Hand-over note after the visit to the national postal operator.

They are renewing the tray stations in their sorting centres, where staff push letter trays by hand. They need a single-axis linear robot: a straight, servo-driven axis in a covered body, with a moving table for a tray fixture. They buy by framework tender, 1,500 a year, at the lowest compliant price. Wearing parts must be obtainable from more than one supplier for ten years. Aim for a works cost under €700, without controller.

- Stroke 850 mm at 390 mm/s, full speed within 0.15 s, one stroke every 5 s. Always lies flat.
- Payload 55 kg, centred up to 159 mm to one side of the table's middle.
- Thrust 156 N continuous, 468 N peak, to squeeze letters together.
- Repeatability 0.05 mm, for address printing.
- Body at most 1,250 × 150 × 95 mm without leads, and 17 kg.
- A runaway into either end, fully loaded, must break nothing.
- Existing beds: M6 threads in pairs 40 mm apart, at 0, 100, 300, 500, 700 and 900 mm; 6 mm pins on the centreline at 60 and 840 mm.
- Existing fixture: M6 bolts at 129 × 114 mm, M5 at 72 × 114 mm, two 6 mm dowels 114 mm apart.
- Existing cabinets: 200 V three-phase drivers for 100 W motors, resolver inputs, homing against a hard stop. Two 10 mm leads; plugs 16 × 16 and 40 × 14 mm, with keys 1.5 mm higher.
- Leads stand a 100 N tug. Technicians change the motor with its leads whole. Some stations may later want leads leaving upward.
- Indoors, 5 to 40 °C, some paper dust. Staff lean on the top with 100 N.
- Body earthed; any plastic covers V-0.

We mill, turn, grind, weld and fold sheet ourselves, and have regular suppliers for castings, forgings, profiles, plastic and rubber mouldings, gears, coatings and drive parts.

## Design

**What the tray asks of the axis**

Full speed in 0.15 s is 390 / 0.15 = 2.6 m/s². The payload, the carriage and the screw's inertia reckoned as mass come to about 72 kg, so starting takes 72 × 2.6 = 187 N. At one stroke every 5 s this averages 187 × √(0.3 / 5) = 46 N. The squeeze of 156 and 468 N therefore sizes the drive.

The offset payload gives 540 N × 0.159 m = 86 N m of roll. A runaway at 390 mm/s carries ½ × 72 × 0.39² = 5.5 J.

**Turning 100 W into thrust**

The motor gives 0.32 N m and runs up to 3,600 rpm.

| Drive | Result | Verdict |
|---|---|---|
| Belt, pulley of 15 mm radius | 0.32 / 0.015 = 21 N | needs a 7.3:1 gearbox; too dear |
| Screw, 5 mm lead | 390 / 5 × 60 = 4,680 rpm | beyond the motor |
| Screw, 20 mm lead | 2π × 0.32 / 0.020 = 100 N | too weak, even without losses |
| Screw, 10 mm lead | 201 N before losses, 2,340 rpm | chosen |

The price aim settles a rolled C7 screw, not a ground one: the task asks for repeatability, not for exact lead over the whole stroke.

**A long screw that must not whirl**

The screw is 15 mm thick with a 12.5 mm root. With the nut at either end of the stroke, about 869 mm runs free. Held firmly at one end and simply at the other, it whirls near 3,120 rpm, so 2,340 rpm is 75% of that.

This decides the layout. With the nut's seat in the middle of the carriage, 57 mm further on, the free length at home would grow by that much. Critical speed would fall to about 2,750 rpm, and 2,340 would be 85% of it, above the usual 80%. So the nut sits at the carriage's far end, and at home the carriage rides over the bearing block, 2 mm above it and 1.5 mm clear at each side. A motor beside the body would shorten it, but 136 + 40 mm breaks the width limit. The motor lies in line.

**Rails for a load that hangs to one side**

On a single size 15 rail with two blocks, each block would take 43 N m across ball rows 14.2 mm apart: 3 kN. Two rails 88 mm apart with four blocks bring the heavier side to (270 + 86 / 0.088) / 2 = 623 N a block. One rail lies against a milled shoulder and a lip under the slider bears on its blocks; the other side has 0.3 mm of play, so the two rails do not fight.

**A cover the table can pass**

A moving sealing strip wears and costs money. I use a fixed cover that runs through a hollow slider. Side slots 10.5 mm high stay open; end seals on the blocks and sealed thrust bearings keep dust out of them.

The cover spans 1,067 mm. As a plain 2 mm section it would bow some 35 mm under 100 N and reach the screw, 29.5 mm below. Two T-shaped ribs cut this to about 6 mm, at 51 MPa.

**Pieces, materials and processes**

The frame in steel would weigh 6.7 × 7.85 / 2.7 = 19 kg, above the limit for the whole axis. At 1,500 a year, profiles give the long shapes cheaply and leave mainly base, seats and lands to mill.

| Piece | Material | Process |
|---|---|---|
| Frame, top cover, slider | 6063-T6 | extruded, sawn, machined, anodised |
| Nut bracket, motor block | 6063-T6 | slices of extrusion, milled and bored |
| End block | 6061-T6 | milled from flat bar |
| Bearing retainer, spacer, lock nut | C45 | turned, blackened |
| Cover bracket | DC01, 2 mm | laser cut, folded, zinc plated |
| End cap, motor cap | ABS V0 | injection moulded |
| Stoppers | TPU | moulded |
| Grommet | NBR | compression moulded |

Profiles need a constant section and stock on machined faces: 0.5 mm on seats, 1 mm under the frame. Mouldings need draft, 1° on the caps.

**Keeping screw, nut and motor in line**

A preloaded 7001 pair at the motor end takes the thrust. The far 6000 bearing slides in its bore: over 20 K, frame and screw differ by 934 × 11×10⁻⁶ × 20 = 0.2 mm, and it has 1 mm inward.

The motor block's bearing seat and motor pilot are bored in one clamping. Its seat in the frame is held ±0.02 mm from the rail seat beside it. A double-disc coupling takes 0.15 mm of remaining offset. The nut centres itself on the screw at home before its flange is tightened; that cures offset but not tilt, so its seat is also held to ±0.02 mm.

**Running into the ends**

A 10 mm urethane ring on each bearing block meets the nut. At 390 mm/s I estimate 2 to 3 mm of squeeze and up to 7 kN, still to be tested. A motor out of control can reach 3,600 rpm, so 600 mm/s and ½ × 72 × 0.6² = 13 J; the rings must be reworked to take that with no more than 7 kN. Thicker ones lengthen the screw's free run, which may reach 869 × √(80 / 75) = 897 mm before 2,340 rpm passes 80% of critical speed. All other parts have at least 5 mm of travel left at first touch. Homing uses the motor-end ring.

**Leads, plugs and earth**

Each lead lies along a leg of the cover bracket, held by two ties. The cap's 78 × 20 mm window passes both plugs, and a slit grommet then closes it. Shut knock-outs in the cap are meant for upward leads, but are too small for the plugs. An earth wire ends on the frame; the cover screws' shoulders press cover to bracket, metal on metal.

**Assembly and service**

1. Rails, guide blocks, then slider with nut bracket.
2. Motor block with bearings, retainer and stopper.
3. Screw and nut from the far end, spacer, lock nut, end block, floating bearing.
4. Coupling, motor, earth, cover bracket, ties.
5. Cover through the slider, caps, grommet.

With the end cap off and the slider at the far end, a grease gun reaches the nut through the end block. To change the motor, take off grommet, cap and cover, cut the ties, take off earth wire and bracket, loosen the coupling from above and undo the four motor screws.

**Against the tender**

- Stroke: met, 850 mm with 5 mm more at each end.
- Speed: met, at 75% of critical speed with the nut at its worst place; thicker rings may bring this up to 80%, not beyond.
- Start in 0.15 s, stroke every 5 s: met, 187 N of 468 N, 46 N mean of 156 N; a stroke takes 850 / 390 + 0.15 = 2.3 s.
- Thrust: to be tested; it needs 156 / 201 = 78% efficiency. So does the peak, at three times the rated current: 468 / 603.
- Payload: to be tested; 623 N a block, and an estimated 33 MPa in the slider's side wall.
- Repeatability: to be tested. The screw's order must still limit the nut's play to less than 0.05 mm.
- Size: met, 1,106.5 × 136 × 83 mm with the grommet, within 1,250 × 150 × 95 mm.
- Mass: met, 15.2 kg of 17 kg.
- Runaway: not met yet; to be tested with rings reworked for 600 mm/s, at which the screw also runs above its whirling speed of 3,120 rpm. The test must show that this does not bend it. The model that follows still has the rings for 390 mm/s, which holds up its release. At 7 kN, before screw friction helps, two 4 mm dowels in the end block would see 7,000 / 25.1 = 279 MPa of shear. Unhardened pins can yield at that, and with 6 mm in each part they would press on the aluminium with 7,000 / (2 × 4 × 6) = 146 MPa, near its yield of about 170 MPa. So all the axis's own dowels are hardened and 5 mm thick: the end block's see 7,000 / 39.3 = 178 MPa and press with 7,000 / (2 × 5 × 6) = 117 MPa. The wall between each ring and its bearing, 3 mm thick but only 2.5 mm in places at the motor end, has still to be worked out for 7 kN.
- Bed and fixture: fit not shown yet. The hole patterns match, but the general tolerance is ±0.8 mm over the bed's 780 mm, where two pins in round holes allow almost none. So one hole of each pin pair is a slot pointing at the other, 9 mm long, which gives its pin 1.5 mm each way. A bed bolt has only 0.3 mm each way, and an M5 fixture bolt in a 5.5 mm hole 0.25 mm. The frame's bolt holes and round pin hole are therefore held within 0.05 mm of their true places, and the slider's threads within 0.05 mm as measured from its pin holes. That leaves 0.3 − 0.05 − 0.05 = 0.2 mm for the bed and 0.25 − 0.05 = 0.2 mm for the fixture. The buyer must say whether theirs keep to that; if not, the bolt holes in frame and fixture must grow. The cover comes off to reach the bed screws, and fixture bolts may reach only 9 mm deep, dowels 7 mm; their lengths are to be asked for too.
- Cabinet: met, 100 W, 200 V, resolver, hard-stop homing, two 10 mm leads, plugs of 16 × 16 and 40 × 14 mm with 1.5 mm keys.
- Lead tug: to be tested; the ties should hold about 300 N when new.
- Motor change with leads whole: met; the plugs, 16 × 17.5 and 40 × 15.5 mm with their keys, pass the 78 × 20 mm window.
- Upward leads: not met yet. The cap's knock-outs pass a 10 mm lead but not its plug, and the motor for them is still to be chosen. One opening that passes both plugs, shut until it is wanted, must replace them; the hood may have to grow. The model that follows has only the knock-outs, which does not hold up its release.
- Temperature: to be tested as a whole; the screw's growth has room. But 5 K above the bed's temperature it shifts the table by up to 908 × 12×10⁻⁶ × 5 = 0.05 mm, so its warming in use must be measured.
- Paper dust: to be tested. The open slots are the price of having no strip. The nut's order names no wipers yet, and must.
- Leaning: to be tested. On the middle line the cover bows 6 mm and clears the screw; at the edge it also twists. The slider leaves 3 mm under the cover, so leaning while it runs can make them rub. A hand on the cover or in a side slot can also be caught with up to 468 N: the station needs a light curtain or interlocked guard that stops the table first, which adds to its cost. The axis has no brake and coasts once its power is cut, so the driver must bring it to rest before that: in 0.15 s, with the 187 N of a start, over 390 × 0.15 / 2 = 29 mm. Should the driver fail, a timer in the stop circuit still cuts the power 0.2 s after the signal, and the table coasts, at worst into an end ring. Our assembly instructions make the guard and this braked stop with its timer conditions of use. The buyer has yet to agree to both, which holds up the release.
- Earth: met for frame and cover; to be tested for the slider, which has no wire of its own and carries nothing electric.
- V-0 covers: to be confirmed. The caps are ABS V0, but the class holds only from a stated thickness, and the knock-outs' grooves leave about 1 mm. The supplier must show the class at that, or the grooves become shallower.
- Second sources: to be confirmed. Rails and bearings are catalogue sizes; the screw's ends are made to our drawing. Two suppliers for each have still to commit to ten years.
- Works cost: not costed yet; quotes and our own work must be added up against the €700 before release. The rolled screw, profiles, moulded caps and open slots serve it.

design.py (build123d, millimetres) builds the pieces and their assembly, and ends with product, the parts list, where each made piece names the folder of its shop programs. Its other words: bodies: what moves as one, the first standing still; joins: how the copies of a body hold; joints: a tree, each at 0 in the pose drawn; flexible: thin and springy; stops: copies that meet at the end of a range; couples: gears, screws, belts and cables; cables: drawn only; order: each copy with the way it comes from, and how far; show: about six seconds of the product at work; stands: false if it is held, hung or bolted down; mounted: what a wall, door or bench holds; in_place: wound, tied or threaded where it sits; carries: the load of its use; yearly: how many are made in a year; spec: the ratings, loads, sizes and flows of such a product; drives: what moves each axis; tools: tool points with their payload; unit: two parts of one bought reducer or screw; tolerances: datums, sizes and fits that matter, by piece. Part 1 of 2:

FILE: design.py
"""Single-axis ball-screw robot, 136 wide: 850 stroke, 10 lead, 100 W servo with resolver.

x runs from the frame's far end toward the motor; the base lies on z = 0.
Outlines are lists of corners (across, up, corner radius).
"""
import math

from build123d import *


def both_sides(half):
    """A symmetric outline from its right half, listed from the bottom up."""
    return [*half, *mirrored(half)]


def mirrored(corners):
    return [(-y, z, r) for y, z, r in reversed(corners)]


def four(a, b):
    return [(i * a, j * b) for i in (-1, 1) for j in (-1, 1)]


def bolt_circle(pcd, angle):
    return four(pcd / 2 * math.cos(math.radians(angle)), pcd / 2 * math.sin(math.radians(angle)))


SIDES = (-1, 1)

# Holes and threads (ISO 261, ISO 273)
PITCH = {2.5: 0.45, 3: 0.5, 4: 0.7, 5: 0.8, 6: 1, 12: 1}
TAP_DRILL = {3: 2.5, 4: 3.3, 5: 4.2, 6: 5, 12: 11}
CLEAR = {2.5: 2.7, 3: 3.4, 4: 4.5, 5: 5.5, 6: 6.6}
COARSE_M4 = 4.8  # lets cover and caps settle on the sawn frame and the bent bracket
RUN_OUT = 2  # pitches of core hole under a blind thread
MOUTH, LEAD_IN = 0.3, 0.5  # chamfers on small holes and on seats
DOWEL_D, DOWEL_L, DOWEL_PRESS, DOWEL_SLIP = 5, 12, 4.98, 5.02  # hardened: the stoppers' blow passes through them

# Closer than ISO 2768-mK: diameters of position zones, and plus or minus on the motor block's foot under its bores
RAIL_THREAD_ZONE = 0.1  # the rails are ordered with their holes in a zone of 0.3; each screw has 0.5 of room
MATE_ZONE = 0.1  # bed holes and fixture threads; a bed bolt has 0.3 of room each way, an M5 fixture bolt 0.25
BORE_ZONE, FOOT_BAND = 0.03, 0.02  # these keep the screw's bearings and the motor in line
SEAT_BAND = 0.02  # plus or minus on the nut's flange seat, and on the step from rail seat to motor block seat: nut and bearings run in line
LONG_BAND = 0.07  # plus or minus on the motor block's seat from the rail seat's whole length

# The axis
STROKE, OVERTRAVEL = 850, 5
SCREW_D, SCREW_LEAD, SCREW_ROOT_D, SCREW_BALL_D = 15, 10, 12.5, 3.2
LENGTH, WIDTH, HEIGHT = STROKE + 255, 136, 83
HALF = WIDTH / 2
CAP_T, HOOD_L = 4, 15
AXIS_Z = 37
SLIDER_X = 771
FAR_X = 98  # slider centre at the far end of the stroke
HOME_X = FAR_X + STROKE
STOCK, BASE_STOCK = 0.5, 1  # on extruded faces that are machined; the frame's underside loses its camber and twist too

# Guides: size 15 low profile rails and blocks
RAIL_Y = 44
RAIL_Z = 26
RAIL_W, RAIL_H, RAIL_L, RAIL_PITCH, RAIL_HOLES = 15, 12.5, 1010, 60, 17
RAIL_X = (FAR_X + HOME_X) / 2
RAIL_HOLE_X = [(k - (RAIL_HOLES - 1) / 2) * RAIL_PITCH for k in range(RAIL_HOLES)]
RAIL_CBORE_D, RAIL_CBORE_H = 7.5, 5.3
RAIL_OUTLINE = both_sides([(RAIL_W / 2, 0, 0), (RAIL_W / 2, 4, 0), (5.5, 6, 0), (5.5, 7.5, 0), (RAIL_W / 2, 9.5, 0), (RAIL_W / 2, 10.5, 0), (5.5, RAIL_H, 0)])
BALL_D, BALL_ROWS = 2.8, [(s * 7.1, z) for s in SIDES for z in (7.9, 12.1)]
GUIDE_W, GUIDE_H, GUIDE_GAP, GUIDE_L, GUIDE_BODY_L = 34, 24, 4.5, 56.8, 39.8
GUIDE_HOLES, GUIDE_THREAD = four(13, 13), 6
GUIDES = four(41, RAIL_Y)
NIPPLE_Z, NIPPLE_L, NIPPLE_THREAD = 18.5, 5.7, 4

# Frame
FRAME_L, FRAME_H, FRAME_WALL = LENGTH - 2 * CAP_T, 57, 3
GROOVE_Z0, GROOVE_Z1, GROOVE_DEPTH = 13, 27, 3
SEAT_Z, CHANNEL_Y = 11, 30
FLOOR_Z = SEAT_Z + STOCK
SHOULDER_Y, SHOULDER_Z, RAIL_PLAY = RAIL_Y + RAIL_W / 2, 28.5, 0.3  # the +y rail is the master
SIDE_GROOVE = [(HALF, GROOVE_Z0, 1), (HALF - GROOVE_DEPTH, GROOVE_Z0 + 1, 1), (HALF - GROOVE_DEPTH, GROOVE_Z1 - 1, 1), (HALF, GROOVE_Z1, 1)]
FRAME_OUTLINE = both_sides([
    (HALF, -BASE_STOCK, 2.5), *SIDE_GROOVE, (HALF, FRAME_H, 1), (HALF - FRAME_WALL, FRAME_H, 0.5), (HALF - FRAME_WALL, SHOULDER_Z + 4, 2),
    (HALF - FRAME_WALL - 3, SHOULDER_Z, 2), (SHOULDER_Y - STOCK, SHOULDER_Z, 0.5), (SHOULDER_Y - STOCK, RAIL_Z + STOCK, 0.5),
    (CHANNEL_Y, RAIL_Z + STOCK, 1), (CHANNEL_Y, FLOOR_Z, 1.5)])
FRAME_VOID = [(35.5, 5.5, 2), (59.5, 5.5, 2), (59.5, 12, 2), (53.5, 18, 2), (35.5, 18, 2)]
SHELF_T = RAIL_Z - FRAME_VOID[-1][1]
BASE_HOLES = [(x, s * 20) for x in (25, 125, 325, 525, 725, 925) for s in SIDES]  # for M6 socket screws (ISO 4762)
BASE_CBORE_D, BASE_CBORE_H = 11, 6.5
LOCATING_D, LOCATING_HOLES = 6, [(85, 0), (865, 0)]  # H7
PIN_SLOT_L = 9  # the second hole of each pin pair, here and on the slider, is a slot pointing at the first, its width 6 H7 too
CAP_SCREWS, CAP_THREAD = [(s * 58, 20) for s in SIDES], 10
EARTH_AT = (1066, -RAIL_Y)

# Top cover: it lies between the caps with play for both sawn lengths
COVER_PLAY, COVER_T, COVER_Z, CROWN_Y = 0.5, 2, 76, 36.5
COVER_L = FRAME_L - HOOD_L - 2 * COVER_PLAY
COVER_EDGE_Y, COVER_EDGE_Z = 61.5, 69.5
COVER_SEAT_Z = COVER_Z - COVER_T
RIB_Y, RIB_Z, RIB_FOOT_W, RIB_FOOT_T = 44, 60.5, 6, 2.5  # two T ribs carry it over its free span
FLANK = (COVER_Z - COVER_EDGE_Z) / (COVER_EDGE_Y - CROWN_Y)


def under_flank(y):
    return y, COVER_SEAT_Z - (y - CROWN_Y) * FLANK, 0.5


def rib_side(side):
    web, foot = RIB_Y + side * COVER_T / 2, RIB_Y + side * RIB_FOOT_W / 2
    return [under_flank(web), (web, RIB_Z + RIB_FOOT_T, 0.5), (foot, RIB_Z + RIB_FOOT_T, 0.8), (foot, RIB_Z, 0.8)][::-side]


COVER_OUTLINE = both_sides([
    (CROWN_Y, COVER_SEAT_Z, 2), *rib_side(-1), *rib_side(1), under_flank(COVER_EDGE_Y), (COVER_EDGE_Y, COVER_EDGE_Z, 1), (CROWN_Y, COVER_Z, 3)])
COVER_SCREW_END, COVER_SCREW_Y = 7.5, 24.5
COLLAR_D, COLLAR_HOLE = 6, 6.8  # each cover screw's shoulder passes through the cap's tab and clamps the cover, metal on metal
COVER_SCREWS = [(x, s * COVER_SCREW_Y) for x in (COVER_SCREW_END, FRAME_L - HOOD_L - COVER_SCREW_END) for s in SIDES]

# Slider: a hollow section; the cover passes through it
SLIDER_L, SLIDER_GAP, SKIRT_GAP = 145, 2, 1.5
SLIDER_SEAT_Z, SKIRT_Z = RAIL_Z + GUIDE_H, FRAME_H + SKIRT_GAP
BRIDGE_Z, FLUTE_Z, LEDGE_Z, LEDGE_BLEND = 82, 81.2, 80, 2.5
LAND_Y0, LAND_Y1 = 49, 66.5
FLUTE_Y, FLUTE_W, FLUTE_FLANK = 37, 7, 1.2
TUNNEL_Y, TUNNEL_Z, TUNNEL_SEAT_W, KEEL_Y = 25.5, 62, 49, HALF - FRAME_WALL - SKIRT_GAP  # the motor block passes under here
LIP_Y, LIP_Z = RAIL_Y + GUIDE_W / 2, SLIDER_SEAT_Z - 4  # the +y lip bears on both master blocks' datum faces, the other has RAIL_PLAY
SAG_ROOM = 3  # under the cover, for its sag and bow
DECK_Z, WING_Z = COVER_SEAT_Z - SAG_ROOM, COVER_EDGE_Z - COVER_T - SAG_ROOM
RIB_WAY_Z, RIB_WAY_Y = RIB_Z - SAG_ROOM, [RIB_Y + s * (RIB_FOOT_W / 2 + SAG_ROOM) for s in SIDES]


def flute(y):
    """A shallow groove along the bridge, from +y to -y."""
    edge, foot = FLUTE_W / 2, FLUTE_W / 2 - FLUTE_FLANK
    return [(y + edge, BRIDGE_Z, 0.5), (y + foot, FLUTE_Z, 0.5), (y - foot, FLUTE_Z, 0.5), (y - edge, BRIDGE_Z, 0.5)]


SLIDER_OUTLINE = both_sides([
    (TUNNEL_Y, TUNNEL_Z - STOCK, 0.8), (TUNNEL_Y, SLIDER_SEAT_Z - STOCK, 1), (LIP_Y - STOCK, SLIDER_SEAT_Z - STOCK, 0.5),
    (LIP_Y - STOCK, LIP_Z - STOCK, 0.5), (KEEL_Y, LIP_Z - STOCK, 0.5), (KEEL_Y, SKIRT_Z, 1),
    (HALF, SKIRT_Z, 0.5), (HALF, LEDGE_Z - LEDGE_BLEND, 3), (LAND_Y1, LEDGE_Z, 0.5), (LAND_Y1, HEIGHT + STOCK, 1), (LAND_Y0, HEIGHT + STOCK, 0.5),
    (LAND_Y0 - 2, BRIDGE_Z, 0.5), *flute(FLUTE_Y), *flute(0)[:2]])
SLIDER_VOID = both_sides([
    (RIB_WAY_Y[0], DECK_Z, 2), (RIB_WAY_Y[0], RIB_WAY_Z, 2), (RIB_WAY_Y[1], RIB_WAY_Z, 2), (RIB_WAY_Y[1], WING_Z, 1),
    (COVER_EDGE_Y + SLIDER_GAP, WING_Z, 1), (COVER_EDGE_Y + SLIDER_GAP, COVER_EDGE_Z + SLIDER_GAP * (1 - FLANK), 1.5), (CROWN_Y, COVER_Z + SLIDER_GAP, 4)])
GUIDE_WAY = [(y - RAIL_PLAY * (y < 0), z, r) for y, z, r in both_sides([(LIP_Y + LEAD_IN, LIP_Z, 0), (LIP_Y, LIP_Z + LEAD_IN, 0), (LIP_Y, SLIDER_SEAT_Z, 0)])]
GUIDE_SCREWS = [(x + u, y + v) for x, y in GUIDES for u, v in GUIDE_HOLES]
ACCESS_D, GUIDE_SCREW_Z = 8, SLIDER_SEAT_Z + 7
TABLE_Y = 57
TABLE_THREADS, TABLE_DOWELS = {6: four(64.5, TABLE_Y), 5: four(36, TABLE_Y)}, [(0, s * TABLE_Y) for s in SIDES]  # M6, M5 and 6 H7
TABLE_DRILL = 12  # the threads open into the cover's way: they are rated for bolts that reach 9 deep
TABLE_DOWEL_DEPTH = 7  # blind, so that no pin drops on the cover
SIDE_HOLE_X, SIDE_HOLE_Z, SIDE_THREAD = 26, 61.5, 5

# Ball nut and its bracket: flange, screws and nipple face the far end, in the mouth of the slider's tunnel
NUT_D, NUT_BODY_L, NUT_FLANGE_D, NUT_FLANGE_T, NUT_FLATS, NUT_PCD = 28, 32, 51, 11, 31, 39
NUT_SCREWS, NUT_THREAD = bolt_circle(NUT_PCD, 30), 10.5
NUT_SEAT_D = NUT_D + 0.5  # at home the screw centres the nut, and its flange is tightened there from the open channel
NUT_X = -57  # the flange's seat, from the slider's centre
NUT_NIPPLE = (-21, 0)
BRACKET_W, BRACKET_Z, BRACKET_CORE_D = 48, 19.5, 26
BRACKET_SCREWS = [(x, s * 18) for x in (17.5, 27) for s in SIDES]  # from the flange's seat
BRACKET_DOWELS, BRACKET_DOWEL_DEPTH = [(6, s * 18) for s in SIDES], 7

# Stoppers: urethane of 95 Shore A, backed over the whole face. The rated load at full speed and thrust (5.5 J, 468 N)
# presses one in by 2 to 3, with 7 kN at most; everything else stays 5 apart at first touch.
STOPPER_H, STOPPER_D, STOPPER_BORE, STOPPER_FOOT, STOPPER_EAR_R = 10, 28, 17.4, 2.5, 4.5
STOPPER_SCREW_R, STOPPER_THREAD = 18.5, 7
SHAFT_WAY_D = 17  # through the wall behind each stopper

# End block with the floating bearing (6000); two dowels locate it and take the stopper's blow
TAIL_BORE, TAIL_D, TAIL_W, TAIL_RING = 10, 26, 8, 15.1
END_BLOCK_T = FAR_X - OVERTRAVEL + NUT_X - NUT_FLANGE_T - STOPPER_H
END_POST_Y, END_KEEL_Y, END_KEEL_Z, END_EAR_Y, END_EAR_T, END_THREAD = 30, 18, 13.5, 51, 10, 9
END_BLOCK_OUTLINE = both_sides([
    (END_KEEL_Y, END_KEEL_Z, 4), (END_KEEL_Y, RAIL_Z, 7), (END_EAR_Y, RAIL_Z, 0.5), (END_EAR_Y, RAIL_Z + END_EAR_T, 0.5),
    (END_POST_Y, RAIL_Z + END_EAR_T, 6.5), (END_POST_Y, COVER_SEAT_Z, 1)])
END_BLOCK_SCREWS = [(10, s * 46) for s in SIDES]  # near the stopper's face, against tipping under the blow
END_BLOCK_DOWELS = [(7, s * 39.5) for s in SIDES]
GREASE_WAY_D = 10  # at the far end the nut's nipple stands before this hole, and a gun reaches it with the end cap off
TAIL_X, TAIL_FLOAT, SHAFT_X = 3, 1, 0
TAIL_SEAT_L = TAIL_X + TAIL_W + TAIL_FLOAT
CLIP_T, CLIP_GROOVE_D, CLIP_GROOVE_W = 1, 9.6, 1.1  # DIN 471
TRACK_X, TRACK_TURNS = TAIL_X + TAIL_W, 92  # the ball track runs out at the far shoulder, where the nut goes on

# Motor block with the fixed bearing pair (7001, sealed); its sizes count from the stopper's face
BLOCK_X = HOME_X + OVERTRAVEL + NUT_X + NUT_BODY_L + STOPPER_H
BLOCK_L, BLOCK_W, BLOCK_TOP_Z, BLOCK_FOOT_T, PLATE_T = 78, 48, 60, 10, 8
RELIEF_W, RELIEF_Z = 3, 18  # lets the tap run out of the lower motor threads
BEARING_BORE, BEARING_D, BEARING_W, BEARING_RING = 12, 28, 8, 17.1
STEP_T, STEP_D, STEP_RELIEF, POST_T = 3, 23, 0.5, 21  # the step bears on the outer ring only
PAIR_END = STEP_T + 2 * BEARING_W
BLOCK_SCREWS = [(x, s * 17.5) for x in (36, 60) for s in SIDES]
BLOCK_DOWELS = [(48, s * 17.5) for s in SIDES]
SEAT_X, SEAT_W, SEAT_R = BLOCK_X - 2, 56, 6  # milled into the frame's floor
RETAINER_W, RETAINER_H, RETAINER_T, SPIGOT_D, SPIGOT_L = 40, 30, 8, 27.9, 3  # the spigot bears before the flange can, even on the narrowest matched pair (ISO 492)
RETAINER_BORE, LOCK_RECESS = 18, 2.6  # a gap seal round the spacer, and room for the lock nut
RETAINER_SCREWS = four(15.5, 11)  # from the stopper's side, close round the spigot; 1.5 N m, with locking compound
RETAINER_CBORE_D, RETAINER_CBORE_H = 7.5, 4.4
SPACER_D, SPACER_BORE, SPACER_L = 17, 12.05, 9
LOCK_AF, LOCK_T, SET_SCREW_L = 19, 8, 4  # M12 x 1
LOCK_X = PAIR_END + SPACER_L
STUB_D, STUB_X, STUB_END = 10, LOCK_X + LOCK_T + 1.5, 49

# Coupling and motor (40 mm servo flange: pilot 30, four holes on a 46 circle)
COUPLING_D, COUPLING_L, HUB_L, DISC_T, MIDDLE_L = 26, 32, 11, 1, 4  # two disc packs take up the offset between motor and screw
DISC_GAP = (COUPLING_L - MIDDLE_L) / 2 - HUB_L
COUPLING_X = BLOCK_X + STUB_END - HUB_L
CLAMP_Y, CLAMP_SEAT, CLAMP_AT = 8.5, 3, (4, COUPLING_L - 4)
MOTOR_X = BLOCK_X + BLOCK_L
MOTOR_W, MOTOR_L, MOTOR_FLANGE_T, RESOLVER_L = 40, 53, 5, 22
PILOT_D, PILOT_L, MOTOR_SHAFT_D, MOTOR_SHAFT_L = 30, 2.5, 8, 25
MOTOR_SCREWS = bolt_circle(46, 45)
MAGNET_D, MAGNET_X, MAGNET_L = 19, 11, 31
SENSOR_D, SENSOR_X, SENSOR_L = 18, 4, 10

# Leads, and the bracket that carries the cover and grips them
CABLE_D = 10
CABLE_Y, CABLE_Z = 29, 42  # where they leave the cap
OUTLET_D, OUTLET_L = 13, 8
STRAP_T, STRAP_R, STRAP_X, STRAP_W, STRAP_FOOT_Y = 2, 1, 1087, 19, 50.5  # legs and feet
STRAP_Y = CABLE_Y + CABLE_D / 2
STRAP_TOP_X, STRAP_TOP_W = COVER_SCREWS[-1][0] - STRAP_X, 15  # the top lies ahead of the legs, clear of the cap's knock-outs and windows
STRAP_KNEE_Z = (54, 66)  # between these heights each leg steps forward
STRAP_NUTS = [(STRAP_TOP_X, s * COVER_SCREW_Y) for s in SIDES]
STRAP_SCREWS = [(STRAP_X, s * RAIL_Y) for s in SIDES]
CLINCH_HOLE, CLINCH_D, CLINCH_H, CLINCH_SHANK = 5.4, 7.9, 2, 0.9
TIE_W, TIE_T, TIE_X = 4.8, 1.3, (-4.5, 4.5)  # two ties a lead, drawn to 100 N with a gun: they hold 300 N and 1.5 N m
TIE_HOLE_D, TIE_HOLES = 5, [(x, CABLE_Z + s * (CABLE_D + TIE_T) / 2) for x in TIE_X for s in SIDES]
WINDOW_H = 20  # in the motor cap: both plugs pass through it, so the motor is changed with its leads whole
GROMMET_LIP, GROMMET_SLIT = 1.5, 1
LUG_T, LUG_L, LUG_BARREL_Z, WASHER_T, EARTH_BEND = 0.8, 14, 2.2, 0.5, 10
LUG_END = (EARTH_AT[0] - LUG_L, EARTH_AT[1], RAIL_Z + WASHER_T + LUG_BARREL_Z)
POLE_PITCH, POLE_W, POLE_DEPTH, PLUG_KEY_W, PLUG_KEY_H = 5, 3.5, 8, 5, 1.5
CONTACT_D, CONTACT_L, CONTACT_SEAT = 1.5, 12, 14  # the earth pin is 1 longer and meets first
POWER_COLUMNS, SIGNAL_COLUMNS, SIGNAL_CONTACTS = 2, 6, 7
POWER_PLUG_W, POWER_PLUG_L, POWER_BOOT_L = 16, 32, 20
POWER_PLUG_AT, POWER_PLUG_YAW = (1168, 227, POWER_PLUG_W / 2), 10
SIGNAL_PLUG_W, SIGNAL_PLUG_T, SIGNAL_PLUG_L, SIGNAL_BOOT_L, PLUG_R = 40, 14, 24, 20, 2
SIGNAL_PLUG_YAW, SIGNAL_PLUG_ROLL = 14, 38
SIGNAL_PLUG_AT = (1154, 178, PLUG_R + (SIGNAL_PLUG_W / 2 - PLUG_R) * math.sin(math.radians(SIGNAL_PLUG_ROLL))
                  + (SIGNAL_PLUG_T / 2 - PLUG_R) * math.cos(math.radians(SIGNAL_PLUG_ROLL)))

# Caps: x counts outward from the frame's end
CAP_WALL, CAP_PROUD, CAP_FILLET, DRAFT = 2, 0.5, 0.6, 1
CAP_TOP_Z = COVER_Z + CAP_PROUD
GROMMET_T = CAP_WALL + 2 * GROMMET_LIP
HOOD_GAP = 0.5  # over the frame's walls
CAP_OUTLINE = both_sides([
    (HALF, CAP_PROUD, 1.5), *SIDE_GROOVE, (HALF, FRAME_H + 2, 1), (HALF - 2.5, FRAME_H + 4, 2),
    (COVER_EDGE_Y + CAP_PROUD, COVER_EDGE_Z + CAP_PROUD, 1.5), (CROWN_Y, CAP_TOP_Z, 3)])
ROOM_Y, NOTCH_Z0, NOTCH_Z1 = HALF - CAP_WALL, GROOVE_Z0 - 1.5, GROOVE_Z1 + 1.5
CAP_ROOM = both_sides([
    (ROOM_Y, CAP_PROUD + CAP_WALL, 1), (ROOM_Y, NOTCH_Z0, 1), (ROOM_Y - GROOVE_DEPTH, NOTCH_Z0 + 1, 1), (ROOM_Y - GROOVE_DEPTH, NOTCH_Z1 - 1, 1),
    (ROOM_Y, NOTCH_Z1, 1), (ROOM_Y, FRAME_H - 2, 1), (ROOM_Y - 1.5, FRAME_H, 1), (COVER_EDGE_Y - 1, COVER_EDGE_Z - 1.2, 1),
    (CROWN_Y, CAP_TOP_Z - CAP_WALL, 2)])
CAP_BOSS_D, CAP_CBORE_D, CAP_CBORE_H = 12.6, 8.6, 2.2
CAP_RIB_T, CAP_RIB_H, CAP_RIB_Y = 1.2, 1.5, (-46, 46)
TAB_W, TAB_L, TAB_Z, TAB_LAND, TAB_R = 67, 17, 79, 0.7, 5
TAB_BEVEL_X, TAB_BEVEL_Y, TAB_DRAFT = 4, 3, 0.5
SEAM_W, SEAM_DEPTH, SEAM_L = 1, 0.5, 14
KNOCKOUT_Y, KNOCKOUT_W, KNOCKOUT_X0, KNOCKOUT_X1, KNOCKOUT_GROOVE = 10.5, 13, -13.5, -0.5, 1.2  # left shut; opened for the version whose motor has upright outlets
TIE_WAY_W, TIE_WAY_X, TIE_WINDOW_W, TIE_WINDOW_L = 8, -13, 5, 9
VAULT_W = 38  # cored out under the knock-outs

# Screw heads (diameter, height, key)
SOCKET_HEAD = {2.5: (4.5, 2.5, 2), 4: (7, 4, 3), 5: (8.5, 5, 4), 6: (10, 6, 5)}

UP = (Align.CENTER, Align.CENTER, Align.MIN)
DOWN = (Align.CENTER, Align.CENTER, Align.MAX)
CUT = Mode.SUBTRACT
TO_MOTOR, TO_FAR, TO_BACK, TO_FLOOR = (0, 90, 0), (0, -90, 0), (-90, 0, 0), (180, 0, 0)  # turns that point a piece's z that way


# ---------------------------------------------------------------- features

def outline(corners):
    with BuildSketch() as shape:
        Polygon(*[c[:2] for c in corners], align=None)
        for radius in {c[2] for c in corners} - {0}:
            fillet([shape.vertices().sort_by_distance((u, v, 0))[0] for u, v, r in corners if r == radius], radius)
    return shape.sketch


def from_above(points, z):
    return Locations(*[(x, y, z) for x, y in points])


def from_below(points, z):
    return Locations(*[Location((x, y, z), TO_FLOOR) for x, y in points])


def from_end(points, x, facing, z0=AXIS_Z):
    return Locations(*[Location((x, y, z0 + z), facing) for y, z in points])


def drill(d, depth, chamfer_by=0):
    """A hole at each active location."""
    Cylinder(d / 2, depth, align=DOWN, mode=CUT)
    if chamfer_by:
        Cone(d / 2, d / 2 + chamfer_by, chamfer_by, align=DOWN, mode=CUT)


def tap_blind(d, depth):
    drill(d, depth, MOUTH)
    drill(TAP_DRILL[d], depth + RUN_OUT * PITCH[d])


def rod(d, x0, x1, mode=Mode.ADD):
    """A round length along x."""
    with Locations(Location((x0, 0, 0), TO_MOTOR)):
        Cylinder(d / 2, x1 - x0, align=UP, mode=mode)


def rims(part, radius):
    return [e for e in part.edges().filter_by(GeomType.CIRCLE) if abs(e.radius - radius) < 1e-6]


ON_AXIS = [(0, 0)]
STOPPER_SCREWS = [(0, s * STOPPER_SCREW_R) for s in SIDES]
RAIL_SCREWS = [(RAIL_X + x, s * RAIL_Y) for s in SIDES for x in RAIL_HOLE_X]


def shifted(points, dx):
    return [(x + dx, y) for x, y in points]


# ---------------------------------------------------------------- made pieces

def make_frame():
    with BuildPart() as frame:
        with BuildSketch(Plane.YZ):
            add(outline(FRAME_OUTLINE))
            add(outline(FRAME_VOID), mode=CUT)
            add(outline(mirrored(FRAME_VOID)), mode=CUT)
        extrude(amount=FRAME_L)
        # machined base, rail seats and shoulders
        split(bisect_by=Plane.XY, keep=Keep.TOP)
        with Locations((FRAME_L / 2, -RAIL_PLAY / 2, RAIL_Z)):
            Box(FRAME_L, 2 * SHOULDER_Y + RAIL_PLAY, FRAME_H, align=UP, mode=CUT)
        # seat of the motor block, open to the frame's end
        with BuildSketch(Plane.XY.offset(SEAT_Z)):
            with Locations((FRAME_L, 0)):
                RectangleRounded(2 * (FRAME_L - SEAT_X), SEAT_W, SEAT_R)
        extrude(amount=STOCK, mode=CUT)
        with from_above([*RAIL_SCREWS, *STRAP_SCREWS, EARTH_AT], RAIL_Z):
            drill(4, SHELF_T, MOUTH)
        with from_above(END_BLOCK_SCREWS, RAIL_Z):
            drill(5, SHELF_T, MOUTH)
        with from_above(END_BLOCK_DOWELS, RAIL_Z):
            drill(DOWEL_PRESS, SHELF_T, MOUTH)
        with from_above(shifted(BLOCK_SCREWS, BLOCK_X), SEAT_Z):
            drill(6, SEAT_Z, MOUTH)
        with from_above(shifted(BLOCK_DOWELS, BLOCK_X), SEAT_Z):
            drill(DOWEL_PRESS, SEAT_Z, MOUTH)
        with from_above(BASE_HOLES, FLOOR_Z):
            drill(CLEAR[6], FLOOR_Z)
            drill(BASE_CBORE_D, BASE_CBORE_H)
        with from_above(LOCATING_HOLES[:1], FLOOR_Z):
            drill(LOCATING_D, FLOOR_Z, MOUTH)
        with BuildSketch(Plane.XY.offset(FLOOR_Z)):
            with Locations(LOCATING_HOLES[1]):
                SlotOverall(PIN_SLOT_L, LOCATING_D)
        extrude(amount=-FLOOR_Z, mode=CUT)
        for x, facing in ((0, TO_FAR), (FRAME_L, TO_MOTOR)):
            with from_end(CAP_SCREWS, x, facing, 0):
                tap_blind(4, CAP_THREAD)
    return frame.part


def make_top_cover():
    with BuildPart() as cover:
        with BuildSketch(Plane.YZ):
            add(outline(COVER_OUTLINE))
        extrude(amount=COVER_L)
        with from_above(shifted(COVER_SCREWS, -COVER_PLAY), COVER_Z):
            drill(COARSE_M4, COVER_T)
    return cover.part


def make_slider():
    with BuildPart() as slider:
        with BuildSketch(Plane.YZ):
            add(outline(SLIDER_OUTLINE))
            add(outline(SLIDER_VOID), mode=CUT)
        extrude(amount=SLIDER_L / 2, both=True)
        # machined lands, lips, block seats and bracket seat
        split(bisect_by=Plane.XY.offset(HEIGHT), keep=Keep.BOTTOM)
        split(bisect_by=Plane.XY.offset(LIP_Z), keep=Keep.TOP)
        with BuildSketch(Plane.YZ):
            add(outline(GUIDE_WAY))
        extrude(amount=SLIDER_L / 2, both=True, mode=CUT)
        with Locations((0, 0, TUNNEL_Z)):
            Box(SLIDER_L, TUNNEL_SEAT_W, STOCK, align=DOWN, mode=CUT)
        with from_above(GUIDE_SCREWS, HEIGHT):
            drill(ACCESS_D, HEIGHT - GUIDE_SCREW_Z)
            drill(CLEAR[4], HEIGHT - SLIDER_SEAT_Z)
        for d, places in TABLE_THREADS.items():
            with from_above(places, HEIGHT):
                drill(d, TABLE_DRILL, MOUTH)
        with from_above(TABLE_DOWELS[:1], HEIGHT):
            drill(LOCATING_D, TABLE_DOWEL_DEPTH, MOUTH)
            drill(LOCATING_D - 0.2, TABLE_DOWEL_DEPTH + 1)
        with BuildSketch(Plane.XY.offset(HEIGHT)):
            with Locations(TABLE_DOWELS[1]):
                SlotOverall(PIN_SLOT_L, LOCATING_D, rotation=90)
        extrude(amount=-TABLE_DOWEL_DEPTH, mode=CUT)
        with from_below(shifted(BRACKET_SCREWS, NUT_X), TUNNEL_Z):
            drill(5, DECK_Z - TUNNEL_Z, MOUTH)
        with from_below(shifted(BRACKET_DOWELS, NUT_X), TUNNEL_Z):
            drill(DOWEL_PRESS, DECK_Z - TUNNEL_Z, MOUTH)
        with Locations(*[Location((x, s * HALF, SIDE_HOLE_Z), (-s * 90, 0, 0)) for x, s in four(SIDE_HOLE_X, 1)]):
            tap_blind(3, SIDE_THREAD)
    return slider.part


def bracket_outline(stock=0):
    return both_sides([(BRACKET_W / 2, BRACKET_Z, 0.5), (BRACKET_W / 2, TUNNEL_Z + stock, 1)])


def make_nut_bracket():
    with BuildPart() as bracket:
        with BuildSketch(Plane.YZ):
            add(outline(bracket_outline(STOCK)))
        extrude(amount=NUT_BODY_L)
        split(bisect_by=Plane.XY.offset(TUNNEL_Z), keep=Keep.BOTTOM)
        with from_end(ON_AXIS, 0, TO_FAR):
            drill(NUT_SEAT_D, NUT_BODY_L, LEAD_IN)
        with from_end(NUT_SCREWS, 0, TO_FAR):
            tap_blind(5, NUT_THREAD)
        with from_above(BRACKET_SCREWS, TUNNEL_Z):
            drill(CLEAR[5], TUNNEL_Z - BRACKET_Z, MOUTH)
        with from_above(BRACKET_DOWELS, TUNNEL_Z):
            drill(DOWEL_SLIP, BRACKET_DOWEL_DEPTH, MOUTH)
            drill(DOWEL_D - 0.2, BRACKET_DOWEL_DEPTH + 1)
    return bracket.part


BLOCK_OUTLINE = [
    (0, SEAT_Z - STOCK, 1), (BLOCK_L + STOCK, SEAT_Z - STOCK, 0.5), (BLOCK_L + STOCK, BLOCK_TOP_Z, 1), (BLOCK_L - PLATE_T, BLOCK_TOP_Z, 1),
    (BLOCK_L - PLATE_T, RELIEF_Z, 0.5), (BLOCK_L - PLATE_T - RELIEF_W, RELIEF_Z, 1), (BLOCK_L - PLATE_T - RELIEF_W - 1, SEAT_Z + BLOCK_FOOT_T, 1),
    (POST_T, SEAT_Z + BLOCK_FOOT_T, 1.5), (POST_T, BLOCK_TOP_Z, 1), (0, BLOCK_TOP_Z, 0.5)]


def make_motor_block():
    with BuildPart() as block:
        with BuildSketch(Plane.XZ):
            add(outline(BLOCK_OUTLINE))
        extrude(amount=BLOCK_W / 2, both=True)
        # machined foot and motor face
        split(bisect_by=Plane.XY.offset(SEAT_Z), keep=Keep.TOP)
        split(bisect_by=Plane.YZ.offset(BLOCK_L), keep=Keep.BOTTOM)
        with from_end(ON_AXIS, BLOCK_L, TO_MOTOR):
            drill(PILOT_D, PLATE_T, LEAD_IN)
        with from_end(ON_AXIS, POST_T, TO_MOTOR):
            drill(BEARING_D, POST_T - STEP_T, LEAD_IN)
            drill(STEP_D, POST_T - STEP_T + STEP_RELIEF)
            drill(SHAFT_WAY_D, POST_T)
        with from_end(MOTOR_SCREWS, BLOCK_L, TO_MOTOR):
            drill(4, PLATE_T, MOUTH)
        with from_end(RETAINER_SCREWS, 0, TO_FAR):
            drill(RETAINER_CBORE_D, RETAINER_CBORE_H)
            drill(CLEAR[4], POST_T)
        with from_end(STOPPER_SCREWS, 0, TO_FAR):
            tap_blind(3, STOPPER_THREAD)
        with from_above(BLOCK_SCREWS, SEAT_Z + BLOCK_FOOT_T):
            drill(CLEAR[6], BLOCK_FOOT_T, MOUTH)
        with from_above(BLOCK_DOWELS, SEAT_Z + BLOCK_FOOT_T):
            drill(DOWEL_SLIP, BLOCK_FOOT_T, MOUTH)
    return block.part


def make_end_block():
    with BuildPart() as block:
        with BuildSketch(Plane.YZ):
            add(outline(END_BLOCK_OUTLINE))
        extrude(amount=END_BLOCK_T)
        with from_end(ON_AXIS, 0, TO_FAR):
            drill(TAIL_D, TAIL_SEAT_L, LEAD_IN)
            drill(SHAFT_WAY_D, END_BLOCK_T)
        with from_end([NUT_NIPPLE], 0, TO_FAR):
            drill(GREASE_WAY_D, END_BLOCK_T)
        with from_end(STOPPER_SCREWS, END_BLOCK_T, TO_MOTOR):
            tap_blind(3, STOPPER_THREAD)
        with from_above(END_BLOCK_SCREWS, RAIL_Z + END_EAR_T):
            drill(CLEAR[5], END_EAR_T)
        with from_above(END_BLOCK_DOWELS, RAIL_Z + END_EAR_T):
            drill(DOWEL_SLIP, END_EAR_T, MOUTH)
        with from_above(COVER_SCREWS[:2], COVER_SEAT_Z):
            tap_blind(4, END_THREAD)
    return block.part


def make_bearing_retainer():
    """z = 0 is the spigot's face, which presses on the outer rings."""
    with BuildPart() as retainer:
        Cylinder(SPIGOT_D / 2, SPIGOT_L, align=UP)
        chamfer(retainer.edges().sort_by(Axis.Z)[0], MOUTH)
        with BuildSketch(Plane.XY.offset(SPIGOT_L)):
            Rectangle(RETAINER_H, RETAINER_W)
        extrude(amount=RETAINER_T)
        with from_below(ON_AXIS, 0):
            drill(RETAINER_BORE, SPIGOT_L + RETAINER_T)
            drill(STEP_D, STEP_RELIEF)
        with from_above(ON_AXIS, SPIGOT_L + RETAINER_T):
            drill(STEP_D, LOCK_RECESS)
        with from_below([(z, y) for y, z in RETAINER_SCREWS], SPIGOT_L):
            drill(4, RETAINER_T, MOUTH)
    return retainer.part


def make_spacer():
    with BuildPart() as spacer:
        Cylinder(SPACER_D / 2, SPACER_L, align=UP)
        with from_below(ON_AXIS, 0):
            drill(SPACER_BORE, SPACER_L, MOUTH)
    return spacer.part


def make_lock_nut():
    with BuildPart() as nut:
        with BuildSketch():
            RegularPolygon(LOCK_AF / 2, 6, major_radius=False)
        extrude(amount=LOCK_T)
        # corners turned off at 30 degrees on both faces
        with BuildSketch(Plane.XZ):
            r, rise = LOCK_AF / 2 - LEAD_IN, 3 * math.tan(math.radians(30))
            Polygon((0, 0), (r, 0), (r + 3, rise), (r + 3, LOCK_T - rise), (r, LOCK_T), (0, LOCK_T), align=None)
        revolve(axis=Axis.Z, mode=Mode.INTERSECT)
        with Locations((0, 0, LOCK_T), Location((0, 0, 0), TO_FLOOR)):
            drill(BEARING_BORE, LOCK_T, MOUTH)
        with Locations(Location((0, LOCK_AF / 2, LOCK_T / 2), TO_BACK)):
            drill(3, LOCK_AF / 2)
    return nut.part


STRAP_OUTLINE = both_sides([
    (STRAP_Y, COVER_SEAT_Z - STRAP_T, STRAP_R), (STRAP_Y, RAIL_Z, STRAP_R + STRAP_T), (STRAP_FOOT_Y, RAIL_Z, 0), (STRAP_FOOT_Y, RAIL_Z + STRAP_T, 0),
    (STRAP_Y + STRAP_T, RAIL_Z + STRAP_T, STRAP_R), (STRAP_Y + STRAP_T, COVER_SEAT_Z, STRAP_R + STRAP_T)])


def strap_side(top, knees, foot):
    """The bracket's outline along x, between these four levels."""
    (x0, x1), (x2, x3) = [[x + s * w / 2 for s in SIDES] for x, w in ((STRAP_TOP_X, STRAP_TOP_W), (0, STRAP_W))]
    low, high = knees
    return [(x0, top, 0), (x0, low, 3), (x2, low, 2), (x2, foot, 0), (x3, foot, 0), (x3, high, 3), (x1, high, 2), (x1, top, 0)]


def make_cover_bracket():
    with BuildPart() as bracket:
        with BuildSketch(Plane.YZ):
            add(outline(STRAP_OUTLINE))
        extrude(amount=STRAP_W + STRAP_TOP_W, both=True)
        with BuildSketch(Plane.XZ):
            add(outline(strap_side(COVER_Z, STRAP_KNEE_Z, SEAT_Z)))
            with Locations(*TIE_HOLES):
                Circle(TIE_HOLE_D / 2, mode=CUT)
        extrude(amount=HALF, both=True, mode=Mode.INTERSECT)
        with from_above(STRAP_NUTS, COVER_SEAT_Z):
            drill(CLINCH_HOLE, STRAP_T)
        with from_above(shifted(STRAP_SCREWS, -STRAP_X), RAIL_Z + STRAP_T):
            drill(CLEAR[4], STRAP_T)
    return bracket.part


def make_stopper():
    with BuildPart() as stopper:
        with BuildSketch():
            Circle(STOPPER_D / 2)
        extrude(amount=STOPPER_H, taper=DRAFT)
        with BuildSketch():
            SlotCenterToCenter(2 * STOPPER_SCREW_R, 2 * STOPPER_EAR_R)
        extrude(amount=STOPPER_FOOT, taper=2 * DRAFT)
        with BuildSketch():
            Circle(STOPPER_BORE / 2)
        extrude(amount=STOPPER_H + 1, taper=DRAFT, mode=CUT)
        with from_above([(z, y) for y, z in STOPPER_SCREWS], STOPPER_FOOT):
            drill(CLEAR[3], STOPPER_FOOT)
    return stopper.part


def lead_ways():
    """The grommet's two bores, each slit to the end so that it opens round its lead."""
    with BuildPart() as ways:
        with Locations(*[Location((0, s * CABLE_Y, 0), (0, 0, 90 - s * 90)) for s in SIDES]):
            Cylinder(CABLE_D / 2, GROMMET_T)
            Box(GROMMET_SLIT, WINDOW_H, GROMMET_T, align=(Align.CENTER, Align.MIN, Align.CENTER))
    return ways.part


def make_grommet():
    """z = 0 is the middle of the cap's wall."""
    with BuildPart() as grommet:
        with BuildSketch(Plane.XY.offset(CAP_WALL / 2)):
            SlotCenterToCenter(2 * CABLE_Y, WINDOW_H + 2 * GROMMET_LIP, rotation=90)
        extrude(amount=GROMMET_LIP)
        fillet(grommet.edges().group_by(Axis.Z)[-1], 1)
        mirror(about=Plane.XY)
        with BuildSketch():
            SlotCenterToCenter(2 * CABLE_Y, WINDOW_H, rotation=90)
        extrude(amount=CAP_WALL / 2, both=True)
        add(lead_ways(), mode=CUT)
    return grommet.part


def cap_room(hood):
    """The hollow of a cap, round its screw bosses and ribs."""
    floor = CAP_T - CAP_WALL
    with BuildPart() as room:
        with BuildSketch(Plane.YZ.offset(-hood)):
            add(outline(CAP_ROOM))
        extrude(amount=hood + CAP_T, taper=DRAFT)
        if hood:
            with BuildSketch(Plane.YZ.offset(-hood)):
                with Locations((0, TAB_Z - CAP_WALL - 1)):
                    RectangleRounded(VAULT_W, 6, 1, align=(Align.CENTER, Align.MAX))
            extrude(amount=hood + CAP_T, taper=DRAFT)
        split(bisect_by=Plane.YZ.offset(floor), keep=Keep.BOTTOM)
        fillet(room.edges().group_by(Axis.X)[-1], CAP_FILLET)
        with from_end(CAP_SCREWS, 0, TO_FAR, 0):
            drill(CAP_BOSS_D, floor)
        with BuildSketch(Plane.YZ.offset(floor)):
            with Locations(*[(y, HEIGHT / 2) for y in CAP_RIB_Y]):
                Rectangle(CAP_RIB_T, HEIGHT)
            with Locations((0, CAP_SCREWS[0][1])):
                Rectangle(WIDTH, CAP_RIB_T)
        extrude(amount=-CAP_RIB_H, mode=CUT)
    return room.part


def wedge(x, z, length, angle, down):
    """What lies under a face that starts at (x, z) and rises toward -x by its draft."""
    with BuildPart() as under:
        with BuildSketch(Plane.XZ):
            Polygon((x, z), (x - length, z + length * math.tan(math.radians(angle))), (x - length, z - down), (x, z - down), align=None)
        extrude(amount=WIDTH, both=True)
    return under.part


def tab_screws(hood):
    return [(-hood - COVER_SCREW_END, s * COVER_SCREW_Y) for s in SIDES]


def cap(hood):
    """What both caps share: the end plate, and the bevelled tab that lies on the cover."""
    tip = -hood - TAB_L
    tab_foot = [(CAP_T, TAB_W / 2, 0), (tip, TAB_W / 2, TAB_R), (tip, -TAB_W / 2, TAB_R), (CAP_T, -TAB_W / 2, 0)]
    tab_top = [(x + TAB_BEVEL_X * bool(r), y - math.copysign(TAB_BEVEL_Y, y), r / 2) for x, y, r in tab_foot]
    with BuildPart() as body:
        with BuildSketch(Plane.YZ.offset(-hood)):
            add(outline(CAP_OUTLINE))
        extrude(amount=hood + CAP_T + 1, taper=DRAFT)
        split(bisect_by=Plane.YZ.offset(CAP_T), keep=Keep.BOTTOM)
        with BuildSketch(Plane.XY.offset(COVER_Z)):
            add(outline(tab_foot))
        extrude(amount=TAB_LAND)
        for corners, z in ((tab_foot, COVER_Z + TAB_LAND), (tab_top, TAB_Z)):
            with BuildSketch(Plane.XY.offset(z)):
                add(outline(corners))
        loft(ruled=True)
        add(wedge(-hood, COVER_Z, TAB_L + 1, TAB_DRAFT, 1), mode=CUT)
        add(cap_room(hood), mode=CUT)
        with from_above(tab_screws(hood), TAB_Z):
            drill(COLLAR_HOLE, TAB_Z - COVER_Z)
        with from_end(CAP_SCREWS, CAP_T, TO_MOTOR, 0):
            drill(CAP_CBORE_D, CAP_CBORE_H)
            drill(COARSE_M4, CAP_T)
    return body.part


def make_end_cap():
    with BuildPart() as end_cap:
        add(cap(0))
        with Locations((SEAM_W / 2, 0, TAB_Z)):
            Box(SEAM_W, TAB_W, SEAM_DEPTH, align=DOWN, mode=CUT)
    return end_cap.part


def tie_windows():
    with BuildPart() as windows:
        with BuildSketch(Plane.XY.offset(CAP_TOP_Z + 0.5)):
            with Locations(*[(TIE_WAY_X + 1 + TIE_WINDOW_L / 2, s * COVER_SCREW_Y) for s in SIDES]):
                SlotOverall(TIE_WINDOW_L, TIE_WINDOW_W)
        extrude(amount=-CAP_WALL - 1.5)
    return windows.part


def make_motor_cap():
    with BuildPart() as motor_cap:
        add(cap(HOOD_L))
        # the hood reaches over the frame's walls
        add(wedge(0, FRAME_H + HOOD_GAP, HOOD_L + 1, DRAFT, HEIGHT), mode=CUT)
        with BuildSketch(Plane.YZ):
            with Locations((0, CABLE_Z)):
                SlotCenterToCenter(2 * CABLE_Y, WINDOW_H)
        extrude(amount=CAP_T, mode=CUT)
        # two U-shaped knock-outs
        with BuildSketch(Plane.XY.offset(TAB_Z)):
            with Locations(*[(KNOCKOUT_X0, s * KNOCKOUT_Y) for s in SIDES]):
                reach = KNOCKOUT_X1 - KNOCKOUT_X0
                SlotOverall(2 * reach, KNOCKOUT_W)
                SlotOverall(2 * (reach - KNOCKOUT_GROOVE), KNOCKOUT_W - 2 * KNOCKOUT_GROOVE, mode=CUT)
                Rectangle(2 * reach, KNOCKOUT_W + 1, align=(Align.MAX, Align.CENTER), mode=CUT)
        extrude(amount=-CAP_WALL, mode=CUT)
        # beside them a channel and a window for a cable tie, and the seam at the tab's root
        with BuildSketch(Plane.XY.offset(TAB_Z)):
            with Locations(*[(CAP_T, s * COVER_SCREW_Y) for s in SIDES]):
                RectangleRounded(2 * (CAP_T - TIE_WAY_X), TIE_WAY_W, 2)
        extrude(amount=CAP_TOP_Z - TAB_Z, mode=CUT)
        add(tie_windows(), mode=CUT)
        with Locations(*[(SEAM_W / 2 - HOOD_L, s * COVER_SCREW_Y, TAB_Z) for s in SIDES]):
            Box(SEAM_W, SEAM_L, SEAM_DEPTH, align=DOWN, mode=CUT)
    return motor_cap.part


# ---------------------------------------------------------------- bought parts

def make_rail():
    with BuildPart() as rail:
        with BuildSketch(Plane.YZ):
            add(outline(RAIL_OUTLINE))
            with Locations(*BALL_ROWS):
                Circle(BALL_D / 2, mode=CUT)
        extrude(amount=RAIL_L / 2, both=True)
        with from_above([(x, 0) for x in RAIL_HOLE_X], RAIL_H):
            drill(RAIL_CBORE_D, RAIL_CBORE_H)
            drill(CLEAR[4], RAIL_H)
    return rail.part


def make_guide_block():
    """z = 0 is the rail's foot."""
    with BuildPart() as block:
        with Locations((0, 0, GUIDE_GAP)):
            Box(GUIDE_L, GUIDE_W - 1, GUIDE_H - GUIDE_GAP - 0.5, align=UP)
            chamfer(block.edges().filter_by(Axis.X).group_by(Axis.Z)[-1], 2)
            Box(GUIDE_BODY_L, GUIDE_W, GUIDE_H - GUIDE_GAP, align=UP)
        with BuildSketch(Plane.YZ):
            add(outline(RAIL_OUTLINE))
            offset(amount=0.3, kind=Kind.INTERSECTION)
            with Locations(*BALL_ROWS):
                Circle(BALL_D / 2 - 0.02, mode=CUT)
        extrude(amount=GUIDE_L / 2, both=True, mode=CUT)
        with from_above(GUIDE_HOLES, GUIDE_H):
            drill(4, GUIDE_THREAD + 0.5)
        with from_end(ON_AXIS, GUIDE_L / 2, TO_MOTOR, NIPPLE_Z):
            drill(4, NIPPLE_THREAD + 1.5)
    return block.part


def make_grease_nipple():
    with BuildPart() as nipple:
        with BuildSketch():
            RegularPolygon(3, 6, major_radius=False)
        extrude(amount=2)
        with BuildSketch(Plane.XZ):
            Polygon((0, -NIPPLE_THREAD), (2, -NIPPLE_THREAD), (2, 1), (1.5, 3), (2.3, 4), (2.3, 4.7), (1.3, NIPPLE_L), (0, NIPPLE_L), align=None)
        revolve(axis=Axis.Z)
    return nipple.part


def screw_turn():
    """One lead of the shaft, with its right-handed ball track."""
    r = (SCREW_ROOT_D + SCREW_BALL_D) / 2
    with BuildPart() as turn:
        Cylinder(SCREW_D / 2, SCREW_LEAD, align=UP, rotation=(0, 0, 90))
        for z in (-SCREW_LEAD, 0, SCREW_LEAD):
            with BuildLine() as track:
                Helix(SCREW_LEAD, SCREW_LEAD, r, center=(0, 0, z))
            with BuildSketch(Plane.XZ):
                with Locations((r, z)):
                    Circle(SCREW_BALL_D / 2)
            sweep(path=track.line, is_frenet=True, mode=CUT)
    return turn.part.solid()


def make_ball_screw():
    turn = screw_turn()
    first, *rest = [Location((TRACK_X + k * SCREW_LEAD, 0, 0), TO_MOTOR) * turn for k in range(TRACK_TURNS)]
    with BuildPart() as screw:
        rod(TAIL_BORE, SHAFT_X, TRACK_X)
        rod(SCREW_D, TRACK_X + TRACK_TURNS * SCREW_LEAD, BLOCK_X + STEP_T)
        rod(BEARING_BORE, BLOCK_X + STEP_T, BLOCK_X + STUB_X)
        chamfer(screw.edges().sort_by(Axis.X)[-1], LEAD_IN)
        rod(STUB_D, BLOCK_X + STUB_X, BLOCK_X + STUB_END)
        chamfer([screw.edges().sort_by(Axis.X)[k] for k in (0, -1)], LEAD_IN)
        rod(TAIL_BORE, TAIL_X - CLIP_GROOVE_W, TAIL_X, CUT)
        rod(CLIP_GROOVE_D, TAIL_X - CLIP_GROOVE_W, TAIL_X)
        add(first.fuse(*rest, glue=True), clean=False)
    return screw.part


def make_ball_nut():
    """x = 0 is the flange's seat."""
    with BuildPart() as nut:
        rod(NUT_D - 0.04, 0, NUT_BODY_L)
        chamfer(nut.edges().sort_by(Axis.X)[-1], LEAD_IN)
        with BuildSketch(Plane.YZ):
            Circle(NUT_FLANGE_D / 2)
            Rectangle(NUT_FLANGE_D + 1, NUT_FLATS, mode=Mode.INTERSECT)
            with Locations(*NUT_SCREWS):
                Circle(CLEAR[5] / 2, mode=CUT)
        extrude(amount=-NUT_FLANGE_T)
        rod(SCREW_D + 0.1, -NUT_FLANGE_T, NUT_BODY_L, CUT)
        with from_end([NUT_NIPPLE], -NUT_FLANGE_T, TO_FAR, 0):
            drill(4, NIPPLE_THREAD + 1.5)
    return nut.part


def make_inner_ring(bore, ring, width):
    with BuildPart() as inner:
        Cylinder(ring / 2, width, align=UP)
        Hole(bore / 2)
    return inner.part


def make_outer_ring(ring, outside, width):
    """With the balls and the sunk seals."""
    with BuildPart() as outer:
        Cylinder(outside / 2, width, align=UP)
        Hole(ring / 2 + 0.05)
        with Locations((0, 0, width), Location((0, 0, 0), TO_FLOOR)):
            drill(outside - 5, 0.3)
    return outer.part


def make_circlip():
    with BuildPart() as clip:
        with BuildSketch():
            with Locations((0.4, 0)):
                Circle(6.2)
            with Locations((-6.2, 2), (-6.2, -2)):
                Circle(1.5)
                Circle(0.6, mode=CUT)
            Circle(CLIP_GROOVE_D / 2, mode=CUT)
            Rectangle(10, 0.8, align=(Align.MAX, Align.CENTER), mode=CUT)
        extrude(amount=CLIP_T)
    return clip.part

def make_coupling():
    """Two slit clamping hubs and a middle ring; each hub and the ring carry a disc pack between them on two bolts each, crosswise."""
    with BuildPart() as coupling:
        with Locations((0, 0, 0), (0, 0, COUPLING_L - HUB_L)):
            Cylinder(COUPLING_D / 2, HUB_L, align=UP)
        with Locations((0, 0, COUPLING_L / 2)):
            Cylinder(COUPLING_D / 2, MIDDLE_L)
        chamfer(rims(coupling, COUPLING_D / 2), MOUTH)
        with Locations((0, COUPLING_D / 2, 0), (0, COUPLING_D / 2, COUPLING_L - HUB_L)):
            Box(1, COUPLING_D, HUB_L, align=UP, mode=CUT)
        with Locations((0, 0, HUB_L + DISC_GAP / 2), Location((0, 0, COUPLING_L - HUB_L - DISC_GAP / 2), TO_FLOOR)):
            Cylinder(COUPLING_D / 2 - 0.5, DISC_T)
            for start, side in ((45, DOWN), (135, UP)):
                with PolarLocations(9, 2, start):
                    Cylinder(2.5, DISC_GAP / 2, align=side)
        with from_below(ON_AXIS, 0):
            drill(STUB_D, COUPLING_L - HUB_L, MOUTH)
        with from_above(ON_AXIS, COUPLING_L):
            drill(MOTOR_SHAFT_D, HUB_L, MOUTH)
        clamps = [(CLAMP_Y, z) for z in CLAMP_AT]
        with from_end(clamps, -COUPLING_D / 2, TO_FAR, 0):
            drill(4.8, COUPLING_D / 2 - CLAMP_SEAT)
            drill(CLEAR[2.5], COUPLING_D / 2)
            drill(2.5, COUPLING_D)
    return coupling.part


def motor_section(width):
    """Square, with the corners fluted for the flange screws."""
    with BuildSketch() as section:
        Rectangle(width, width)
        with Locations(*[(y + math.copysign(2, y), z + math.copysign(2, z)) for y, z in MOTOR_SCREWS]):
            RectangleRounded(12, 12, 4, mode=CUT)
    return section.sketch


def outlet_section(side):
    """The elbow that turns a lead toward the rear."""
    with BuildSketch() as section:
        with Locations((side * (CABLE_Y - 5), CABLE_Z - AXIS_Z)):
            SlotCenterToCenter(10, OUTLET_D)
    return section.sketch


def make_motor():
    """x = 0 is the flange's face."""
    with BuildPart() as motor:
        rod(PILOT_D - 0.02, -PILOT_L, 0)
        chamfer(motor.edges().sort_by(Axis.X)[0], MOUTH)
        with BuildSketch(Plane.YZ):
            RectangleRounded(MOTOR_W, MOTOR_W, 2)
            with Locations(*MOTOR_SCREWS):
                Circle(CLEAR[4] / 2, mode=CUT)
        extrude(amount=MOTOR_FLANGE_T)
        extrude(Plane.YZ.offset(MOTOR_FLANGE_T) * motor_section(MOTOR_W), MOTOR_L - MOTOR_FLANGE_T)
        extrude(Plane.YZ.offset(MOTOR_L - OUTLET_L) * outlet_section(-1), OUTLET_L)
        rod(MOTOR_SHAFT_D + 0.06, -PILOT_L, MOTOR_L, CUT)
        rod(MAGNET_D + 1, MAGNET_X - 0.5, MAGNET_X + MAGNET_L + 0.5, CUT)
    return motor.part


def make_motor_rotor():
    with BuildPart() as rotor:
        rod(MOTOR_SHAFT_D, -MOTOR_SHAFT_L, MOTOR_L + SENSOR_X + SENSOR_L)
        chamfer(rims(rotor, MOTOR_SHAFT_D / 2), LEAD_IN)
        rod(MAGNET_D, MAGNET_X, MAGNET_X + MAGNET_L)
    return rotor.part


def make_resolver():
    """The stator in its housing; x = 0 is the motor's rear face."""
    with BuildPart() as resolver:
        extrude(Plane.YZ * motor_section(MOTOR_W - 1), RESOLVER_L)
        chamfer(resolver.edges().group_by(Axis.X)[-1], 1)
        extrude(Plane.YZ * outlet_section(1), OUTLET_L)
        rod(SENSOR_D + 1, 0, SENSOR_X + SENSOR_L + 2, CUT)
    return resolver.part


def make_resolver_rotor():
    with BuildPart() as rotor:
        rod(SENSOR_D, 0, SENSOR_L)
        rod(MOTOR_SHAFT_D, 0, SENSOR_L, CUT)
    return rotor.part


def make_cable_tie():
    """Round a lead along x, and round the bracket's leg on its +y side."""
    r, back = CABLE_D / 2, CABLE_D / 2 + STRAP_T
    with BuildPart() as tie:
        with BuildSketch(Plane.YZ):
            for grow, mode in ((TIE_T, Mode.ADD), (0, CUT)):
                Circle(r + grow, mode=mode)
                Rectangle(back + grow, 2 * (r + grow), align=(Align.MIN, Align.CENTER), mode=mode)
        extrude(amount=TIE_W / 2, both=True)
        with Locations((0, back + 2.5, 0)):
            Box(8, 5, 7)
    return tie.part


def make_earth_lug():
    with BuildPart() as lug:
        with BuildSketch():
            Circle(4)
            Rectangle(LUG_L, 3, align=(Align.MIN, Align.CENTER))
            Circle(4.3 / 2, mode=CUT)
        extrude(amount=LUG_T)
        with Locations((0, 0, LUG_BARREL_Z)):
            rod(4, LUG_L / 2, LUG_L)
    return lug.part


def make_toothed_washer():
    with BuildPart() as washer:
        with BuildSketch():
            Circle(4)
            Circle(4.3 / 2, mode=CUT)
            with PolarLocations(4, 8):
                Rectangle(2, 1.2, mode=CUT)
        extrude(amount=WASHER_T)
    return washer.part


def poles(columns):
    return [((k - (columns - 1) / 2) * POLE_PITCH, s * POLE_PITCH / 2) for k in range(columns) for s in SIDES]


def make_plug(width, thickness, length, boot, columns):
    """A keyed two-row plug along y, with a boot that starts on the lead at y = 0."""
    with BuildPart() as plug:
        with BuildSketch(Plane.XZ):
            RectangleRounded(CABLE_D + 2, CABLE_D + 2, CABLE_D / 2)
        with BuildSketch(Plane.XZ.offset(-boot)):
            RectangleRounded(width, thickness, PLUG_R)
        loft()
        extrude(plug.faces().sort_by(Axis.Y)[-1], length)
        with Locations(*[Location((x, boot + length, z), TO_BACK) for x, z in poles(columns)]):
            Box(POLE_W, POLE_W, POLE_DEPTH, align=DOWN, mode=CUT)
            drill(CONTACT_D, CONTACT_SEAT)
        with Locations((0, boot + length / 2, thickness / 2)):
            Box(PLUG_KEY_W, length / 2, 2 * PLUG_KEY_H)
    return plug.part


def make_contact(length):
    with BuildPart() as contact:
        Cylinder(CONTACT_D / 2, length, align=UP)
        chamfer(contact.edges().sort_by(Axis.Z)[-1], MOUTH)
    return contact.part


def shank(d, length):
    with BuildPart() as stem:
        Cylinder(d / 2, length, align=DOWN)
        chamfer(stem.edges().sort_by(Axis.Z)[0], 0.12 * d)
    return stem.part


def hex_socket(key, z):
    with BuildSketch(Plane.XY.offset(z)) as socket:
        RegularPolygon(key / 2, 6, major_radius=False)
    return socket.sketch


def make_socket_screw(d, length):
    head_d, head_h, key = SOCKET_HEAD[d]
    with BuildPart() as screw:
        Cylinder(head_d / 2, head_h, align=UP)
        chamfer(screw.edges().sort_by(Axis.Z)[-1], d / 10)
        add(shank(d, length))
        extrude(hex_socket(key, head_h), -0.55 * head_h, mode=CUT)
    return screw.part
